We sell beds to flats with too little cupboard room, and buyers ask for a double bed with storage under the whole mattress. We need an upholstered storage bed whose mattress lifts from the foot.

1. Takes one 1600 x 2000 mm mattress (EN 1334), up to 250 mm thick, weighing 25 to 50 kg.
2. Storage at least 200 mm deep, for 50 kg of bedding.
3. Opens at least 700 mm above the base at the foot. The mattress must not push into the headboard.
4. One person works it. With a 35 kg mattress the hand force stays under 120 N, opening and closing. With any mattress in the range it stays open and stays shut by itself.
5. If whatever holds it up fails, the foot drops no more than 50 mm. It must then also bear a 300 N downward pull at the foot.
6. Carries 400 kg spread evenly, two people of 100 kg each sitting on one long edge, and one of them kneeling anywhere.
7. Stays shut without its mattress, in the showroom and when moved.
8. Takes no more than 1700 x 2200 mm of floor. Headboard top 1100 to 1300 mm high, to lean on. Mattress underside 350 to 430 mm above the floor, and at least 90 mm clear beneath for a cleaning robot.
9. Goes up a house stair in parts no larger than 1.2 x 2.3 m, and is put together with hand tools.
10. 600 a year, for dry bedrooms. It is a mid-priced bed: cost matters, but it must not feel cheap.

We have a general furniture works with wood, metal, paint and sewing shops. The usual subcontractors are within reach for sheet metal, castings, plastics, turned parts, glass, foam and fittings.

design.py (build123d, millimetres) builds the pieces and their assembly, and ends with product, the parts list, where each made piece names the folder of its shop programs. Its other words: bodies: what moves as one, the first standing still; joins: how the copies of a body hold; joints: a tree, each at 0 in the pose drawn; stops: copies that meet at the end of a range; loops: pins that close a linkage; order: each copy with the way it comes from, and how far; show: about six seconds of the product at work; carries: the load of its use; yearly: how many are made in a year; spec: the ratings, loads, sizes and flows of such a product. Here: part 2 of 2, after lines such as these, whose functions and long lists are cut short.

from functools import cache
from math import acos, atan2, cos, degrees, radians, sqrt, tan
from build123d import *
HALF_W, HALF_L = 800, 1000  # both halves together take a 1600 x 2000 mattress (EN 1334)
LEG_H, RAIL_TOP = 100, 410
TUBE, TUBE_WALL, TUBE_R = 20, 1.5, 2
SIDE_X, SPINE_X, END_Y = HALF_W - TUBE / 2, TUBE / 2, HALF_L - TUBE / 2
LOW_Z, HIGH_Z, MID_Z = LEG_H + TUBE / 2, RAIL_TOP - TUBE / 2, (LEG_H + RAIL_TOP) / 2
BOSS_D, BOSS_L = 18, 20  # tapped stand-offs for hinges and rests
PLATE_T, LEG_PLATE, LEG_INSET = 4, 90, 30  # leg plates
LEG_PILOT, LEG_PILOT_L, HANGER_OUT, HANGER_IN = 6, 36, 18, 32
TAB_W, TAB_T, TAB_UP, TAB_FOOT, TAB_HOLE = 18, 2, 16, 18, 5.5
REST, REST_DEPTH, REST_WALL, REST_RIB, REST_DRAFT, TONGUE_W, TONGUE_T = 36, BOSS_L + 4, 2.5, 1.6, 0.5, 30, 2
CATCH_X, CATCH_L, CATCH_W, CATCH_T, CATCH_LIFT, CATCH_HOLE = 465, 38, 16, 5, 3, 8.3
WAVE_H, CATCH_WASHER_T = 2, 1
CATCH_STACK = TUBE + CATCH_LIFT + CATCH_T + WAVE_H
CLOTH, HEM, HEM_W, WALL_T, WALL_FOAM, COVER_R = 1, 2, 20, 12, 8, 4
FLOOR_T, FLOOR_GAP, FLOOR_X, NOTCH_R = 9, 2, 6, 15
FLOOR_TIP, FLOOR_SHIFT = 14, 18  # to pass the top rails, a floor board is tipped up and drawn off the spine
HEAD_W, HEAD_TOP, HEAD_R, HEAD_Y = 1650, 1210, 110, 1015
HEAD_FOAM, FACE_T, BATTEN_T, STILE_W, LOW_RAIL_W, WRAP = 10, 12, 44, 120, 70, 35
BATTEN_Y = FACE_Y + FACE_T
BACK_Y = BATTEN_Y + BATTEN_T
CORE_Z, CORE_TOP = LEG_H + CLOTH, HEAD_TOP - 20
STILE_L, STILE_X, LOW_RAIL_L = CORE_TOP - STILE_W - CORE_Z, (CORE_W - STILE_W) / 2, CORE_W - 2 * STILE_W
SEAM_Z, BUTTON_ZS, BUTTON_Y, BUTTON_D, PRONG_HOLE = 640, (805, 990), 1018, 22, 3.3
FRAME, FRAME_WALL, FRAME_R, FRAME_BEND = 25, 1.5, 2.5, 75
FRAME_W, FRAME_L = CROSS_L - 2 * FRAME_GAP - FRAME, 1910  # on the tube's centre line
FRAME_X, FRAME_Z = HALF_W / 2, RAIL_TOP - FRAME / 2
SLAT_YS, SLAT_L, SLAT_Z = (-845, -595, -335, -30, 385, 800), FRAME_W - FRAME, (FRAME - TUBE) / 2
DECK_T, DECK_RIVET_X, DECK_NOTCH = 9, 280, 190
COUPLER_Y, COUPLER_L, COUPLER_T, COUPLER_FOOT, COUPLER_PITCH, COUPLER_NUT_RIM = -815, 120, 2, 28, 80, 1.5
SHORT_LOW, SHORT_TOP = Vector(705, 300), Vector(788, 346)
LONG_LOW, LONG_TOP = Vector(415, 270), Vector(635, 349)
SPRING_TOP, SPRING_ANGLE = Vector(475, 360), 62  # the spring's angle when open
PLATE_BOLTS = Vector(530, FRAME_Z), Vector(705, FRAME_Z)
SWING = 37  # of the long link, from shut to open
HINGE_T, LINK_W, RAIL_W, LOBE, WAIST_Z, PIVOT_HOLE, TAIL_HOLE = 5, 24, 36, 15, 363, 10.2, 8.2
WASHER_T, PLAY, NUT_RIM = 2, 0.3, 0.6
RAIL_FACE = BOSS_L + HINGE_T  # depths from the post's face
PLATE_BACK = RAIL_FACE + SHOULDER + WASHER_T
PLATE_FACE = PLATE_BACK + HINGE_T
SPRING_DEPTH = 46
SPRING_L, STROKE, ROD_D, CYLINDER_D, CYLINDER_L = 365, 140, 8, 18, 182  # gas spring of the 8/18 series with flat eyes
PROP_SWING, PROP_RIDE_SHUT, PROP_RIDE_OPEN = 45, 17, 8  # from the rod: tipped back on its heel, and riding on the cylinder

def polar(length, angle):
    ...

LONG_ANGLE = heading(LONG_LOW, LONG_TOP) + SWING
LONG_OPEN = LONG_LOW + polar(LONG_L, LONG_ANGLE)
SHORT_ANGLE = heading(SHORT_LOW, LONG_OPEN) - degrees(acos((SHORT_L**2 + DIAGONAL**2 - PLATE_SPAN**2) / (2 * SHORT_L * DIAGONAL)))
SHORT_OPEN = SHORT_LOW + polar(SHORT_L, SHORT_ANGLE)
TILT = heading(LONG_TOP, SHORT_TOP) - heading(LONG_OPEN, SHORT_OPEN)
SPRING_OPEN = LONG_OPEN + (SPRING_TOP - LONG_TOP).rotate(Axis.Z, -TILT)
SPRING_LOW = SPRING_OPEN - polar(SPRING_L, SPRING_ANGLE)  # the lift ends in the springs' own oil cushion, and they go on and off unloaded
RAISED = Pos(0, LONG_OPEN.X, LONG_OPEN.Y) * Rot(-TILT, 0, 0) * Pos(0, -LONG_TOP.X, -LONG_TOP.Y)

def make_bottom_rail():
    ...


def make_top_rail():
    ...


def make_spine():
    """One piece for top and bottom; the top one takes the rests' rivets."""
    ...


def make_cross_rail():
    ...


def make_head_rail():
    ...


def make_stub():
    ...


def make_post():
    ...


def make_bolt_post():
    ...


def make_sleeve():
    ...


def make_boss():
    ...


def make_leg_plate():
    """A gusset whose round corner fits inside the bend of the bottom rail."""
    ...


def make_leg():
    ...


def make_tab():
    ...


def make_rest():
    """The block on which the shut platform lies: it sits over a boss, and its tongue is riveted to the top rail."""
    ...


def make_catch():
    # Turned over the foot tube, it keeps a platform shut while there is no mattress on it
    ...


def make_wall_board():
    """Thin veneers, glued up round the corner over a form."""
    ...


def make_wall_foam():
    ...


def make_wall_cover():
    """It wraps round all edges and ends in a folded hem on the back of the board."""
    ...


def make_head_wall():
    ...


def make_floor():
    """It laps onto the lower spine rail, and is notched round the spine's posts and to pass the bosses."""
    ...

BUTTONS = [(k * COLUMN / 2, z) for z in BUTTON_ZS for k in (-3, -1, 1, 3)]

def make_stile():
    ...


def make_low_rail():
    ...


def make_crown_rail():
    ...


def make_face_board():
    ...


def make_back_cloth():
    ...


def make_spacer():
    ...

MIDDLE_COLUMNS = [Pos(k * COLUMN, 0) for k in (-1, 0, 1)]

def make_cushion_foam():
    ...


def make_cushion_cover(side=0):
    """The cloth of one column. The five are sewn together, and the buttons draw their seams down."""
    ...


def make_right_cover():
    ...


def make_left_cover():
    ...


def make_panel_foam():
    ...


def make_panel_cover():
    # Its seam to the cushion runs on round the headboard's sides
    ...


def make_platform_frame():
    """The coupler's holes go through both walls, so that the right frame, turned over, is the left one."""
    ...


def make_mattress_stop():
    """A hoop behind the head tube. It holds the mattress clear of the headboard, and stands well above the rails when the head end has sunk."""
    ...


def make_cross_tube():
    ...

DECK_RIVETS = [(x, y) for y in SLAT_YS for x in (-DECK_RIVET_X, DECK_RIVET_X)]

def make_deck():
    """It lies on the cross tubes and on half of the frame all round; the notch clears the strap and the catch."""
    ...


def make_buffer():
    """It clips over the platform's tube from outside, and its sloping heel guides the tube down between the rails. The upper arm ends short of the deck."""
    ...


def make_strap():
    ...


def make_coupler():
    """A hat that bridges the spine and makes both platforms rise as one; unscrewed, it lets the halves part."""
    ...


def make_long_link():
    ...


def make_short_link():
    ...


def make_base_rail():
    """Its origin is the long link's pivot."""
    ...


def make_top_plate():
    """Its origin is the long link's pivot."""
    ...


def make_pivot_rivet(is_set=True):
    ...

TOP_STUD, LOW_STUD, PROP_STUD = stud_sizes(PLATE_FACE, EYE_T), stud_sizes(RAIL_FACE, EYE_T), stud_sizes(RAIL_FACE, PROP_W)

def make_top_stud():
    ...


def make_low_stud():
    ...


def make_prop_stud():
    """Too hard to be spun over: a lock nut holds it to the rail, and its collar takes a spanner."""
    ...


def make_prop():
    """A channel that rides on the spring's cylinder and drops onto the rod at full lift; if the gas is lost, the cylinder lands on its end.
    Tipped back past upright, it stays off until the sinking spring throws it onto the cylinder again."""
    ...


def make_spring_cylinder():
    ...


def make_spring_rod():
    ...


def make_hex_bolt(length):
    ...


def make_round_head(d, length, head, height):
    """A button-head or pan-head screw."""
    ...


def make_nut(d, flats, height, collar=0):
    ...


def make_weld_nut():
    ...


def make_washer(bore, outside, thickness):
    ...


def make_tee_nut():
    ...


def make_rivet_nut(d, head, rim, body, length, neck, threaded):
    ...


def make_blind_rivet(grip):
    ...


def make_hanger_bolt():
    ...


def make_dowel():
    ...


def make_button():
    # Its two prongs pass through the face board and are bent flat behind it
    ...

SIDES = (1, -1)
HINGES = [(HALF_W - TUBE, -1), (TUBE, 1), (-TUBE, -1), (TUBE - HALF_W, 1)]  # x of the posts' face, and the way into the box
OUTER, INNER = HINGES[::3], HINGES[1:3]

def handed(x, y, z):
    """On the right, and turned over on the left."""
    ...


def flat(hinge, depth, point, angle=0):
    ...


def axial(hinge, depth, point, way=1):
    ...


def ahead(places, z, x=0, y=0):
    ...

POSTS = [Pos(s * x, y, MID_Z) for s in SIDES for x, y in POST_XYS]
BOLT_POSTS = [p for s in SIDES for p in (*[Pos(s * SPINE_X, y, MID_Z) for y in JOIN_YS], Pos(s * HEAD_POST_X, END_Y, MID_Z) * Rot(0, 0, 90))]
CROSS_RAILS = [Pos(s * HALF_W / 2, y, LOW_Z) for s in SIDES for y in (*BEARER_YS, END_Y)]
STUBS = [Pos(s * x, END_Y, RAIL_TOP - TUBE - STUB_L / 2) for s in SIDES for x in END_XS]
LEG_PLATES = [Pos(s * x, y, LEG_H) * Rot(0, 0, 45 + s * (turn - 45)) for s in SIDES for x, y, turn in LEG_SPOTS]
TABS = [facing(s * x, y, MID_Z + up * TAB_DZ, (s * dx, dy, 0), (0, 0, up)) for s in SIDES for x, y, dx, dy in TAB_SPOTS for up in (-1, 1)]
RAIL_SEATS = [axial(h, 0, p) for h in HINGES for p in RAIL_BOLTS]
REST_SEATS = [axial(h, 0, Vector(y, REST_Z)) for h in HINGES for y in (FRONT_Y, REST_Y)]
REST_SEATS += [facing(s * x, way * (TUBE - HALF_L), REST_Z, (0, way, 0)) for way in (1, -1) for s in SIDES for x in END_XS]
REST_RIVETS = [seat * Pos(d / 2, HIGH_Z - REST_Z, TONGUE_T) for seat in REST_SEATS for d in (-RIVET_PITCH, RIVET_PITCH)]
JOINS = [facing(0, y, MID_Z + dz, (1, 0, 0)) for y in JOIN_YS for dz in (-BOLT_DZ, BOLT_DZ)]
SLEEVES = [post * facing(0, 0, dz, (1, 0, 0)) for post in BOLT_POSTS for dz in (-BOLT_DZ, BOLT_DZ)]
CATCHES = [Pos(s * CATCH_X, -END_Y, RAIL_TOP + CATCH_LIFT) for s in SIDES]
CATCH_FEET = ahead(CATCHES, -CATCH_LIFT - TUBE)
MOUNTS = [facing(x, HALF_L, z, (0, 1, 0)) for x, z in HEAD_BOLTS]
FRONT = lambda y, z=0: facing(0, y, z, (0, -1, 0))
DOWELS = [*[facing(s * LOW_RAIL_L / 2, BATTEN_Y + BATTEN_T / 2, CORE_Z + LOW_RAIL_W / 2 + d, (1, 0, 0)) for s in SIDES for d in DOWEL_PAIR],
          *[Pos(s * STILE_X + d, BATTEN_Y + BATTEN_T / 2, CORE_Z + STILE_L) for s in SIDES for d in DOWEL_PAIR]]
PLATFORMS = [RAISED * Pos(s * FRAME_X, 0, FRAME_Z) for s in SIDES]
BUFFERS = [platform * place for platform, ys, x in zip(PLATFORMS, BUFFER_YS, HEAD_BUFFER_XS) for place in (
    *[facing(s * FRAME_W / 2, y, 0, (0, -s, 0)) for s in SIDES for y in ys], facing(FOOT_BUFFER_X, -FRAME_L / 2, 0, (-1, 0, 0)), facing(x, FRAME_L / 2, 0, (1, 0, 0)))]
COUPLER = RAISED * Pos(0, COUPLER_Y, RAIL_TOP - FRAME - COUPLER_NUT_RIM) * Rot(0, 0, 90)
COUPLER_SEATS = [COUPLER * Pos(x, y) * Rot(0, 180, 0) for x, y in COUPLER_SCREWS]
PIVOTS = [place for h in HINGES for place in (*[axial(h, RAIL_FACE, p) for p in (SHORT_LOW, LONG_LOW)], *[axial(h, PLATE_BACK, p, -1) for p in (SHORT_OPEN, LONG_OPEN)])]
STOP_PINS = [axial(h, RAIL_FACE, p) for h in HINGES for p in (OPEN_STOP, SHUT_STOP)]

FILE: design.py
STUD_ENDS = [*[axial(h, PLATE_FACE + sum(TOP_STUD), SPRING_OPEN) for h in HINGES],
             *[axial(h, RAIL_FACE + sum(PROP_STUD if h in OUTER else LOW_STUD), SPRING_LOW) for h in HINGES]]


# ---- Product

def some(piece, *numbers):
    return [f"{piece}-{n}" for n in numbers]


def batch(piece, size, k=0):
    """The k-th set of that many copies."""
    return some(piece, *range(k * size + 1, (k + 1) * size + 1))

def put(copies, way, travel=60):
    return {"put": copies, "from": list(way), "travel": travel}


def made(name, material, finish):
    return {name: {"folder": name.lower().replace(" ", "_"), "material": material, "finish": finish}}


def thread(male, start, end, pitch=1.25, d=8):
    return {"male": male, "d": d, "pitch": pitch, "from": [0, 0, start], "to": [0, 0, end]}


def slanted(length, angle):
    """A move in the hinge's plane."""
    return [0, *tuple(polar(length, angle))[:2]]


def props(angle):
    return {"prop 1": angle, "prop 2": angle}


def point(hinge, depth, p):
    return [hinge[0] + hinge[1] * depth, p.X, p.Y]


UP, DOWN, ACROSS, HEADWARD, FOOTWARD = (0, 0, 1), (0, 0, -1), [1, 0, 0], (0, 1, 0), (0, -1, 0)
OVER, UNDER, BEHIND, BEFORE = (slanted(1, angle - TILT) for angle in (90, -90, 0, 180))  # the raised platform
STEEL, LOADED_STEEL = "mild steel S235", "structural steel S355"
GREY, BLACK, FABRIC = "#38393b paint", "black paint", "#8b8e8d fabric"
BEIGE = "#a3977c plastic"  # boards with a "plastic" finish have a foil as their outer layer, and their cut edges are bare
GAS_SPRING = f"gas spring with eyes 8/18, stroke {STROKE}, length {SPRING_L}, 750 N"
LINK_DEPTH = RAIL_FACE + WASHER_T + PLAY + PLATE_T / 2

pieces = {}
for name in ("Bottom rail", "Top rail", "Spine", "Cross rail", "Head rail", "Post", "Bolt post", "Stub", "Platform frame", "Cross tube", "Mattress stop"):
    pieces |= made(name, LOADED_STEEL, GREY)
for name in ("Sleeve", "Boss", "Leg plate"):
    pieces |= made(name, STEEL, GREY)
for name in ("Base rail", "Top plate", "Long link", "Short link"):
    pieces |= made(name, LOADED_STEEL, BLACK)
for name in ("Top stud", "Low stud"):
    pieces |= made(name, LOADED_STEEL, "zinc steel")
pieces |= made("Prop stud", "alloy steel 42CrMo4", "zinc steel")  # bar as sold, quenched and tempered to 30 HRC
for name, material, finish in [
    ("Tab", "steel DC01", GREY), ("Pivot rivet", "cold-heading steel C10C", "zinc steel"), ("Coupler", STEEL, "#b5202a paint"),
    ("Leg", "beech", BLACK), ("Rest", "PA6-GF30", "#2c2d2f plastic"), ("Buffer", "PP", "#2c2d2f plastic"), ("Spacer", "PA6", "black plastic"),
    ("Prop", "PA6-GF30", "#b5202a plastic"), ("Catch", "PA6-GF30", "#b5202a plastic"),
    ("Wall board", "plywood", BEIGE), ("Head wall", "MDF", "#3c3c3c plastic"), ("Floor", "MDF", BEIGE), ("Deck", "plywood", BEIGE),
    ("Stile", "pine", "pine"), ("Low rail", "pine", "pine"), ("Crown rail", "pine", "pine"), ("Face board", "plywood", "plywood"),
    ("Wall foam", "foam", "white foam"), ("Panel foam", "foam", "white foam"), ("Cushion foam", "foam", "white foam"),
    ("Wall cover", "fabric", FABRIC), ("Panel cover", "fabric", FABRIC), ("Cushion cover", "fabric", FABRIC), ("Right cover", "fabric", FABRIC), ("Left cover", "fabric", FABRIC),
    ("Back cloth", "fabric", "black fabric"), ("Strap", "fabric", "#9a9a98 fabric"),  # the strap is woven polyester webbing
]:
    pieces |= made(name, material, finish)
for name in ("Pivot rivet", "Top stud", "Low stud"):
    pieces[name]["set"] = True
pieces["Boss"]["threads"] = [thread(False, 0, BOSS_L)]
ZINC = {"material": "zinc steel", "finish": "zinc steel"}
pieces |= {
    "Gas spring cylinder": {"bought": GAS_SPRING, "material": STEEL, "finish": BLACK, "grams": 133},
    "Gas spring rod": {"bought": GAS_SPRING, "material": "steel C35", "finish": "chrome", "grams": 95},
    "Weld nut": {"bought": "hexagon weld nut DIN 929 M8, unplated", "material": STEEL, "finish": GREY, "grams": 6, "threads": [thread(False, -0.9, 6.5)]},
    "Hanger bolt": {"bought": "furniture leg hanger bolt M8 x 50", **ZINC, "grams": 12, "threads": [thread(True, 0, HANGER_OUT), thread(True, 0, -HANGER_IN, -3.6)]},
    "Rivet nut": {"bought": "blind rivet nut M8, reduced head, sheet 0.5-3, steel", **ZINC, "grams": 5, "threads": [thread(False, -8.4, -16.4)]},
    "Coupler nut": {"bought": "blind rivet nut M6, flat head, sheet 0.5-3, steel", **ZINC, "grams": 4, "threads": [thread(False, -7.5, -14, 1, 6)]},
    "Tee nut": {"bought": "tee nut M8 x 15, four prongs, steel", **ZINC, "grams": 7, "threads": [thread(False, -13.5, 1.5)]},
    "Rivet": {"bought": "ISO 15977 blind rivet 4 x 8", "set": True, "material": "aluminium AlMg3.5", "finish": "aluminium", "grams": 1},
    "Deck rivet": {"bought": "ISO 15977 blind rivet 4 x 16", "set": True, "material": "aluminium AlMg3.5", "finish": "aluminium", "grams": 1},
    "Dowel": {"bought": "wood dowel 10 x 50, beech, fluted", "material": "beech", "finish": "beech", "grams": 3},
    "Button": {"bought": "cloth-covered upholstery button 22 with a split pin back, prongs 38", "set": True, "material": STEEL, "finish": "#777a79 fabric", "grams": 4},
    "Frame bolt": {"bought": "ISO4017 M8x55"}, "Frame nut": {"bought": "ISO7040 M8"}, "Headboard bolt": {"bought": "ISO4017 M8x100"},
    "Boss screw, thread lock": {"bought": "ISO7380 M8x20", "finish": "zinc steel"}, "Platform screw, thread lock": {"bought": "ISO7380 M8x25", "finish": "zinc steel"},
    "Coupler screw": {"bought": "ISO7380 M6x20", "finish": "zinc steel"}, "Wall screw": {"bought": "TAPPING 4.8x13"},
    "Pivot washer": {"bought": "NYLON M10", "finish": "black plastic"}, "Stud washer": {"bought": "ISO7089 M6"}, "Stud nut": {"bought": "ISO7040 M6"},
    "Catch screw": {"bought": "ISO7380 M5x40"}, "Catch nut": {"bought": "ISO7040 M5"},
    "Catch bush": {"bought": "steel spacer for M5, 5.3 x 8 x 30", **ZINC, "grams": 6},
    "Catch washer": {"bought": "washer 5.3 x 15 x 1", "material": STEEL, "finish": "blackened steel", "grams": 1.2},
    "Catch spring": {"bought": "crest-to-crest wave spring 10 x 14, free height 5, 23 N at 2", "material": "spring steel", "finish": "bright steel", "grams": 0.4},
}

joins, order, joints, loops, stops = [], [], [], [], []
bodies = {"frame": [], "platform": []}  # the coupler makes one body of both platforms

for k, s in enumerate(SIDES):  # each half is MIG-welded in a jig, then coated
    low, high, low_spine, high_spine = f"Bottom rail-{k + 1}", f"Top rail-{k + 1}", f"Spine-{k + 1}", f"Spine-{k + 3}"
    head, cross, posts, bolt_posts, stubs = f"Head rail-{k + 1}", batch("Cross rail", 6, k), batch("Post", 11, k), batch("Bolt post", 4, k), batch("Stub", 2, k)
    plates, nuts, tabs, sleeves = batch("Leg plate", 4, k), batch("Weld nut", 4, k), batch("Tab", 18, k), batch("Sleeve", 8, k)
    outer, inner = 3 * k, 1 + k  # its hinges
    side_seats, spine_seats = (batch("Boss", 2, h) + batch("Boss", 2, 4 + h) for h in (outer, inner))
    foot_seats, head_seats = batch("Boss", 2, 8 + k), batch("Boss", 2, 10 + k)
    welds = [(low_spine, low), (high_spine, high), (head, high), (head, high_spine), (bolt_posts[3], head), (bolt_posts[3], cross[5])]
    welds += [(c, rail) for c in cross for rail in (low, low_spine)]
    welds += [(p, rail) for p in posts[:3] + posts[6:] for rail in (low, high)]
    welds += [(p, rail) for p in posts[3:6] + bolt_posts[:3] for rail in (low_spine, high_spine)]
    welds += [(stub, head) for stub in stubs] + [(sleeve, bolt_posts[n // 2]) for n, sleeve in enumerate(sleeves)]
    welds += [*zip(plates, (low, low, low_spine, low_spine)), *zip(plates[1:], (cross[0], cross[0], cross[3])), *zip(nuts, plates)]
    welds += [*zip(tabs, [low, high] * 7 + [cross[5], head] * 2)]
    welds += [*zip(side_seats + spine_seats + foot_seats + head_seats, [posts[i] for i in (0, 1, 1, 2, 3, 4, 4, 5, 6, 7)] + stubs)]
    joins += [[a, b, "weld"] for a, b in welds]
    order += [{"group": f"half {k + 1}", "steps": [
        {"put": [low]}, put([low_spine], UP), put(cross, UP), put(plates, DOWN), put(nuts, UP), put(posts + bolt_posts, UP),
        put(sleeves[:6], (-s, 0, 0)), put(sleeves[6:], HEADWARD),
        put([high], UP), put([high_spine], UP), put([head], UP), put(stubs, DOWN),
        put(side_seats, (-s, 0, 0)), put(spine_seats, (s, 0, 0)), put(foot_seats, HEADWARD), put(head_seats, FOOTWARD),
        put(tabs[:10], (s, 0, 0)), put(tabs[10:14], FOOTWARD), put(tabs[14:], HEADWARD)]}]
order += [{"put": ["@half 1"]}, put(["@half 2"], (-1, 0, 0)), put(batch("Frame bolt", 6), (1, 0, 0)), put(batch("Frame nut", 6), (-1, 0, 0))]
for n in range(1, 9):
    order += [{"group": f"leg {n}", "steps": [{"put": [f"Leg-{n}"]}, put([f"Hanger bolt-{n}"], UP)]}, put([f"@leg {n}"], DOWN)]

for k, s in enumerate(SIDES):  # walls, floors and catches
    board, foam, cover, floor, catch = (f"{name}-{k + 1}" for name in ("Wall board", "Wall foam", "Wall cover", "Floor", "Catch"))
    screws = batch("Wall screw", 18, k)
    # Foam, cover and hem are stuck down with spray adhesive; the staples that back up the hem are left out
    joins += [[foam, board, "glue"], [cover, board, "glue"], *[[floor, bearer, "rests"] for bearer in batch("Cross rail", 6, k)[:5]]]
    order += [{"group": f"wall {k + 1}", "steps": [{"put": [board]}, put([foam], (s, -1, 0)), put([cover], (s, -1, 0), 100)]}, put([f"@wall {k + 1}"], (s, -1, 0), 100),
              put([f"Head wall-{k + 1}"], HEADWARD), put(screws[:10], (-s, 0, 0)), put(screws[10:14], HEADWARD), put(screws[14:], FOOTWARD),
              {"put": [floor], "turn": {"at": [s * FLOOR_X, 0, LEG_H + TUBE], "axis": [0, -s, 0], "angle": FLOOR_TIP}, "path": [[s * FLOOR_SHIFT, 0, 0], [0, 0, 330]]},
              *[put([f"{name}-{k + 1}"], UP) for name in ("Catch bush", "Catch", "Catch spring", "Catch washer", "Catch screw")],
              put([f"Catch washer-{k + 3}"], DOWN), put([f"Catch nut-{k + 1}"], DOWN)]
    bodies[f"catch {k + 1}"] = [catch]
    joints += [{"name": f"catch {k + 1}", "type": "hinge", "on": "frame", "moves": f"catch {k + 1}", "at": [s * CATCH_X, -END_Y, RAIL_TOP], "axis": list(UP),
                "holds_by": [f"Catch spring-{k + 1}", catch]}]
for k, way in enumerate([(way, 0, 0) for _, way in HINGES] + [HEADWARD] * 2 + [FOOTWARD] * 2):
    order += [put(batch("Rest", 2, k), way), put(batch("Rivet", 4, k), way), put(batch("Boss screw, thread lock", 2, 4 + k), way)]

battens = ["Stile-1", "Stile-2", "Low rail-1", "Crown rail-1"]
columns = ["Left cover-1", *batch("Cushion cover", 3), "Right cover-1"]

# Spray adhesive holds the cloth in the pad's creases and on the frame's back; the staples that back it up are left out
joins += [[a, b, "glue"] for a, b in [*zip(batch("Dowel", 8), some("Stile", 1, 1, 2, 2) * 2), *zip(batch("Dowel", 8), ["Low rail-1"] * 4 + ["Crown rail-1"] * 4),
          *[("Face board-1", batten) for batten in battens], ("Cushion foam-1", "Face board-1"), ("Panel foam-1", "Face board-1"),
          *[(cloth, under) for cloth in columns for under in ("Cushion foam-1", "Crown rail-1", "Back cloth-1")], ("Panel cover-1", "Low rail-1"), ("Back cloth-1", "Panel cover-1")]]
joins += [[a, b, "sew"] for a, b in [*zip(columns, columns[1:]), *[(cloth, "Panel cover-1") for cloth in columns]]]
joins += [[nut, stile, "press"] for nut, stile in zip(batch("Tee nut", 4), some("Stile", 1, 1, 2, 2))]  # their prongs are pressed into the wood
order += [{"group": "covers", "steps": [{"put": columns[:1]}, *[put([cloth], (1, 0, 0)) for cloth in columns[1:]], put(["Panel cover-1"], DOWN)]}]
order += [{"group": "headboard", "steps": [
    {"put": ["Low rail-1"]}, put(some("Dowel", 1, 2), (1, 0, 0)), put(some("Dowel", 3, 4), (-1, 0, 0)), put(["Stile-1"], (1, 0, 0)), put(["Stile-2"], (-1, 0, 0)),
    put(batch("Dowel", 4, 1), UP), put(["Crown rail-1"], UP), put(batch("Tee nut", 4), HEADWARD), put(["Face board-1"], FOOTWARD),
    *[put([layer], FOOTWARD, 120) for layer in ("Panel foam-1", "Cushion foam-1", "@covers")],
    put(batch("Button", 8), FOOTWARD), put(["Back cloth-1"], HEADWARD), put(batch("Spacer", 4), FOOTWARD)]},
    put(["@headboard"], HEADWARD, 100), put(batch("Headboard bolt", 4), FOOTWARD, 120)]

for k, hinge in enumerate(HINGES):
    n, inward, outward = k + 1, (hinge[1], 0, 0), (-hinge[1], 0, 0)
    rail, plate, long, short = (f"{name}-{n}" for name in ("Base rail", "Top plate", "Long link", "Short link"))
    rivets, washers, pins = batch("Pivot rivet", 4, k), batch("Pivot washer", 4, k), batch("Pivot rivet", 2, 8 + k)
    if hinge in OUTER:
        side = OUTER.index(hinge) + 1
        stud_steps = [put([f"Prop stud-{side}"], inward), put([f"Frame nut-{6 + side}"], outward)]
    else:
        stud_steps = [put([f"Low stud-{k}"], inward)]
        joins += [[f"Low stud-{k}", rail, "stake"]]
    joins += [[pin, rail, "stake"] for pin in (*rivets[:2], *pins)] + [[pin, plate, "stake"] for pin in (*rivets[2:], f"Top stud-{n}")]
    order += [{"group": f"hinge {n}", "steps": [
        {"put": [rail]}, *stud_steps, put(washers[:2], inward), put([short, long], inward), put(rivets[:2] + pins, inward),
        put(washers[2:], inward), put([plate], inward), put(rivets[2:], outward), put([f"Top stud-{n}"], inward)]},
        put([f"@hinge {n}"], inward), put(batch("Boss screw, thread lock", 2, k), inward)]
    bodies["platform"] += [plate, *rivets[2:], *washers[2:], f"Top stud-{n}", f"Stud washer-{n}", f"Stud nut-{n}"]
    bodies |= {f"long link {n}": [long], f"short link {n}": [short], f"rod {n}": [f"Gas spring rod-{n}"], f"cylinder {n}": [f"Gas spring cylinder-{n}"]}
    pivot = lambda body, depth, p: {"name": body, "type": "hinge", "on": "frame", "moves": body, "at": point(hinge, depth, p), "axis": ACROSS}
    pin = lambda body, depth, p: {"between": [body, "platform"], "at": point(hinge, depth, p), "axis": ACROSS}
    if k:
        joints += [pivot(f"long link {n}", LINK_DEPTH, LONG_LOW)]
        loops += [pin(f"long link {n}", LINK_DEPTH, LONG_OPEN)]
    else:
        joints += [pivot("long link 1", LINK_DEPTH, LONG_LOW) | {"name": "lift", "range": [-SWING, 0], "after": props(PROP_SWING)},
                   pivot("platform", LINK_DEPTH, LONG_OPEN) | {"on": "long link 1"}]
    joints += [pivot(f"short link {n}", LINK_DEPTH, SHORT_LOW), pivot(f"rod {n}", SPRING_DEPTH, SPRING_LOW),
               {"name": f"spring {n}", "type": "slide", "on": f"rod {n}", "moves": f"cylinder {n}", "at": point(hinge, SPRING_DEPTH, SPRING_OPEN),
                "axis": slanted(1, SPRING_ANGLE), "range": [-STROKE, 0]}]
    loops += [pin(f"short link {n}", LINK_DEPTH, SHORT_OPEN), pin(f"cylinder {n}", SPRING_DEPTH, SPRING_OPEN)]
    if hinge in OUTER:
        bodies[f"prop {side}"] = [f"Prop-{side}"]
        joints += [pivot(f"prop {side}", SPRING_DEPTH, SPRING_LOW) | {"on": f"rod {n}", "range": [0, PROP_SWING]}]
        stops += [{"joint": f"prop {side}", "at": end, "between": [f"Prop-{side}", f"Gas spring rod-{n}"]} for end in (0, PROP_SWING)]
stops += [{"joint": "lift", "at": -SWING, "between": ["Platform frame-1", "Rest-2"]}]

for k in range(2):
    frame, deck, strap, hoop = (f"{name}-{k + 1}" for name in ("Platform frame", "Deck", "Strap", "Mattress stop"))
    tubes, nuts, small_nuts, buffers, rivets, screws = (batch(name, size, k) for name, size in (
        ("Cross tube", 6), ("Rivet nut", 4), ("Coupler nut", 2), ("Buffer", 6), ("Deck rivet", 12), ("Platform screw, thread lock", 4)))
    joins += [[copy, frame, how] for copies, how in ((tubes + [hoop], "weld"), (nuts + small_nuts, "crimp"), (buffers, "snap")) for copy in copies]
    joins += [[strap, frame, "tie"]]
    bodies["platform"] += [frame, deck, strap, hoop, *tubes, *nuts, *small_nuts, *buffers, *rivets, *screws]
    order += [{"group": f"platform {k + 1}", "steps": [
        {"put": [frame]}, put(tubes, UNDER), put([hoop], BEHIND), put(nuts[:2], (-1, 0, 0)), put(nuts[2:], (1, 0, 0)), put(small_nuts, UNDER),
        put(buffers[:2], (1, 0, 0)), put(buffers[2:4], (-1, 0, 0)), put(buffers[4:5], BEFORE), put(buffers[5:], BEHIND),
        {"put": [strap], "in_place": "tied"}, put([deck], OVER), put(rivets, OVER)]},
        put([f"@platform {k + 1}"], OVER, 100), put(screws[:2], (-1, 0, 0)), put(screws[2:], (1, 0, 0))]
for n, hinge in enumerate(HINGES, 1):  # a helper holds the platforms up
    tipped = {"turn": {"at": point(hinge, SPRING_DEPTH, SPRING_LOW), "axis": ACROSS, "angle": PROP_SWING}, "path": [slanted(2, SPRING_ANGLE - 90), slanted(-60, SPRING_ANGLE)]}
    prop = [{"put": [f"Prop-{OUTER.index(hinge) + 1}"], **tipped}] if hinge in OUTER else []
    order += [{"group": f"spring {n}", "steps": [{"put": [f"Gas spring cylinder-{n}", f"Gas spring rod-{n}"]}, *prop]}]
    order += [{"put": copies, "path": [[100 * hinge[1], 0, 0], [0, -700, 0], [0, 0, 220], [0, -900, 0]]}
              for copies in ([f"@spring {n}"], some("Stud washer", n, n + 4), some("Stud nut", n, n + 4))]
order += [put(["Coupler-1"], UNDER), put(batch("Coupler screw", 4), UNDER)]
bodies["platform"] += ["Coupler-1", *batch("Coupler screw", 4)]

product = {
    "name": "Upholstered storage bed 160 x 200", "yearly": 600,
    "pieces": pieces, "bodies": bodies, "joins": joins, "joints": joints, "loops": loops, "stops": stops, "order": order,
    "carries": [{"on": batch("Deck", 2), "newtons": 490},  # the mattress, which rises with the platforms
                {"on": batch("Rest", 16), "newtons": 4400},
                {"on": batch("Floor", 2), "newtons": 600}],  # what is stored
    "spec": {"size": [HEAD_W, 2100, None]},
    "show": [{"move": props(PROP_SWING), "seconds": 0.6}, {"move": {"lift": -SWING, **props(PROP_RIDE_SHUT)}, "seconds": 2},
             {"move": {"catch 1": 90, "catch 2": 90}, "seconds": 0.5}, {"move": {"catch 1": 0, "catch 2": 0}, "seconds": 0.5},
             {"move": {"lift": 0, **props(PROP_RIDE_OPEN)}, "seconds": 2}, {"move": props(0), "seconds": 0.4}],
}

if __name__ == "__main__":
    def at(places, piece):
        return [place * piece for place in places]

    assembly = Compound(children=[
        *at(handed(0, 0, LOW_Z), make_bottom_rail()),  # Bottom rail
        *at(handed(0, 0, HIGH_Z), make_top_rail()),  # Top rail
        *at(handed(SPINE_X, TUBE / 2, LOW_Z) + handed(SPINE_X, TUBE / 2, HIGH_Z), make_spine()),  # Spine
        *at(CROSS_RAILS, make_cross_rail()),  # Cross rail
        *at(handed(HALF_W / 2, END_Y, HIGH_Z), make_head_rail()),  # Head rail
        *at(POSTS, make_post()),  # Post
        *at(STUBS, make_stub()),  # Stub
        *at(BOLT_POSTS, make_bolt_post()),  # Bolt post
        *at(SLEEVES, make_sleeve()),  # Sleeve
        *at(RAIL_SEATS + REST_SEATS, make_boss()),  # Boss
        *at(TABS, make_tab()),  # Tab
        *at(LEG_PLATES, make_leg_plate()),  # Leg plate
        *at(ahead(LEG_PLATES, PLATE_T), make_weld_nut()),  # Weld nut
        *at(ahead(LEG_PLATES, -LEG_H), make_leg()),  # Leg
        *at(LEG_PLATES, make_hanger_bolt()),  # Hanger bolt
        *at(ahead(JOINS, TUBE), make_hex_bolt(55)),  # Frame bolt
        *at([p * Rot(0, 180, 0) for p in ahead(JOINS, -TUBE)] + [axial(h, BOSS_L, SPRING_LOW, -1) for h in OUTER], make_nut(8, 13, 6.8, 2.4)),  # Frame nut
        *at(handed(0, 0, MID_Z), make_wall_board()),  # Wall board
        *at(handed(0, 0, MID_Z), make_wall_foam()),  # Wall foam
        *at(handed(0, 0, MID_Z), make_wall_cover()),  # Wall cover
        *at([p * FRONT(HALF_L + HEM) for p in handed(0, 0, MID_Z)], make_head_wall()),  # Head wall
        *at(ahead(TABS, TAB_T), make_round_head(4.8, 13, 9.1, 4)),  # Wall screw
        *at(ahead(handed(0, 0, LEG_H + TUBE + FLOOR_T / 2), -FLOOR_T / 2), make_floor()),  # Floor
        *at(REST_SEATS, make_rest()),  # Rest
        *at(REST_RIVETS, make_blind_rivet(TONGUE_T + TUBE_WALL)),  # Rivet
        *at(ahead(RAIL_SEATS, RAIL_FACE) + ahead(REST_SEATS, REST_DEPTH), make_round_head(8, 20, 14, 4.4)),  # Boss screw, thread lock
        *at(CATCHES, make_catch()),  # Catch
        *at(CATCH_FEET, make_washer(5.3, 8, CATCH_STACK)),  # Catch bush
        *at(ahead(CATCHES, CATCH_T), make_washer(10, 14, WAVE_H)),  # Catch spring
        *at(ahead(CATCH_FEET, CATCH_STACK) + ahead(CATCH_FEET, -CATCH_WASHER_T), make_washer(5.3, 15, CATCH_WASHER_T)),  # Catch washer
        *at(ahead(CATCH_FEET, CATCH_STACK + CATCH_WASHER_T), make_round_head(5, 40, 9.5, 2.75)),  # Catch screw
        *at([p * Rot(0, 180, 0) for p in ahead(CATCH_FEET, -CATCH_WASHER_T)], make_nut(5, 8, 4.7, 1.5)),  # Catch nut
        *at([Pos(s * STILE_X, BATTEN_Y + BATTEN_T / 2, CORE_Z) * Rot(0, 0, 90 - 90 * s) for s in SIDES], make_stile()),  # Stile
        Pos(0, BATTEN_Y + BATTEN_T / 2, CORE_Z + LOW_RAIL_W / 2) * make_low_rail(),  # Low rail-1
        FRONT(BACK_Y, CORE_Z + STILE_L) * make_crown_rail(),  # Crown rail-1
        *at(DOWELS, make_dowel()),  # Dowel
        FRONT(BATTEN_Y) * make_face_board(),  # Face board-1
        Pos() * make_panel_foam(),  # Panel foam-1
        Pos() * make_cushion_foam(),  # Cushion foam-1
        Pos() * make_panel_cover(),  # Panel cover-1
        *at(MIDDLE_COLUMNS, make_cushion_cover()),  # Cushion cover
        Pos() * make_right_cover(),  # Right cover-1
        Pos() * make_left_cover(),  # Left cover-1
        FRONT(BACK_Y + 2 * CLOTH) * make_back_cloth(),  # Back cloth-1
        *at([FRONT(BUTTON_Y) * Pos(x, z) for x, z in BUTTONS], make_button()),  # Button
        *at(MOUNTS, make_spacer()),  # Spacer
        *at(ahead(MOUNTS, BACK_Y - HALF_L), make_tee_nut()),  # Tee nut
        *at([p * Rot(0, 180, 0) for p in ahead(MOUNTS, -TUBE)], make_hex_bolt(100)),  # Headboard bolt
        *at([flat(h, RAIL_FACE - HINGE_T / 2, LONG_LOW) for h in HINGES], make_base_rail()),  # Base rail
        *at([flat(h, PLATE_FACE - HINGE_T / 2, LONG_OPEN, -TILT) for h in HINGES], make_top_plate()),  # Top plate
        *at([flat(h, LINK_DEPTH, LONG_LOW, LONG_ANGLE) for h in HINGES], make_long_link()),  # Long link
        *at([flat(h, LINK_DEPTH, SHORT_LOW, SHORT_ANGLE) for h in HINGES], make_short_link()),  # Short link
        *at(PIVOTS + STOP_PINS, make_pivot_rivet()),  # Pivot rivet
        *at(PIVOTS, make_washer(10.5, 20, WASHER_T)),  # Pivot washer
        *at([axial(h, PLATE_FACE, SPRING_OPEN) for h in HINGES], make_top_stud()),  # Top stud
        *at([axial(h, RAIL_FACE, SPRING_LOW) for h in INNER], make_low_stud()),  # Low stud
        *at([axial(h, RAIL_FACE, SPRING_LOW) for h in OUTER], make_prop_stud()),  # Prop stud
        *at([flat(h, SPRING_DEPTH, SPRING_OPEN, SPRING_ANGLE + 180) for h in HINGES], make_spring_cylinder()),  # Gas spring cylinder
        *at([flat(h, SPRING_DEPTH, SPRING_LOW, SPRING_ANGLE) for h in HINGES], make_spring_rod()),  # Gas spring rod
        *at([flat(h, SPRING_DEPTH, SPRING_LOW, SPRING_ANGLE) for h in OUTER], make_prop()),  # Prop
        *at(STUD_ENDS, make_washer(6.4, 12, 1.6)),  # Stud washer
        *at(ahead(STUD_ENDS, 1.6), make_nut(6, 10, 5.2, 1.8)),  # Stud nut
        *at([RAISED * p for p in handed(FRAME_X, 0, FRAME_Z)], make_platform_frame()),  # Platform frame
        *at([p * Pos(0, y, SLAT_Z) for p in PLATFORMS for y in SLAT_YS], make_cross_tube()),  # Cross tube

        *at(PLATFORMS, make_mattress_stop()),  # Mattress stop
        *at(ahead(PLATFORMS, FRAME / 2), make_deck()),  # Deck
        *at([p * Pos(x, y, FRAME / 2 + DECK_T) for p in PLATFORMS for x, y in DECK_RIVETS], make_blind_rivet(DECK_T + TUBE_WALL)),  # Deck rivet
        *at([RAISED * axial(h, PLATE_BACK - NUT_RIM, p) for h in HINGES for p in PLATE_BOLTS], make_rivet_nut(8, 12, NUT_RIM, 10.9, 17, 9, 8)),  # Rivet nut
        *at([RAISED * axial(h, PLATE_FACE, p) for h in HINGES for p in PLATE_BOLTS], make_round_head(8, 25, 14, 4.4)),  # Platform screw, thread lock
        *at(BUFFERS, make_buffer()),  # Buffer
        *at(ahead(PLATFORMS, 0, y=-FRAME_L / 2), make_strap()),  # Strap
        COUPLER * make_coupler(),  # Coupler-1
        *at(ahead(COUPLER_SEATS, -COUPLER_NUT_RIM), make_rivet_nut(6, 13, COUPLER_NUT_RIM, 8.9, 15.5, 7.2, 6.5)),  # Coupler nut
        *at(ahead(COUPLER_SEATS, COUPLER_T), make_round_head(6, 20, 10.5, 3.3)),  # Coupler screw
    ])
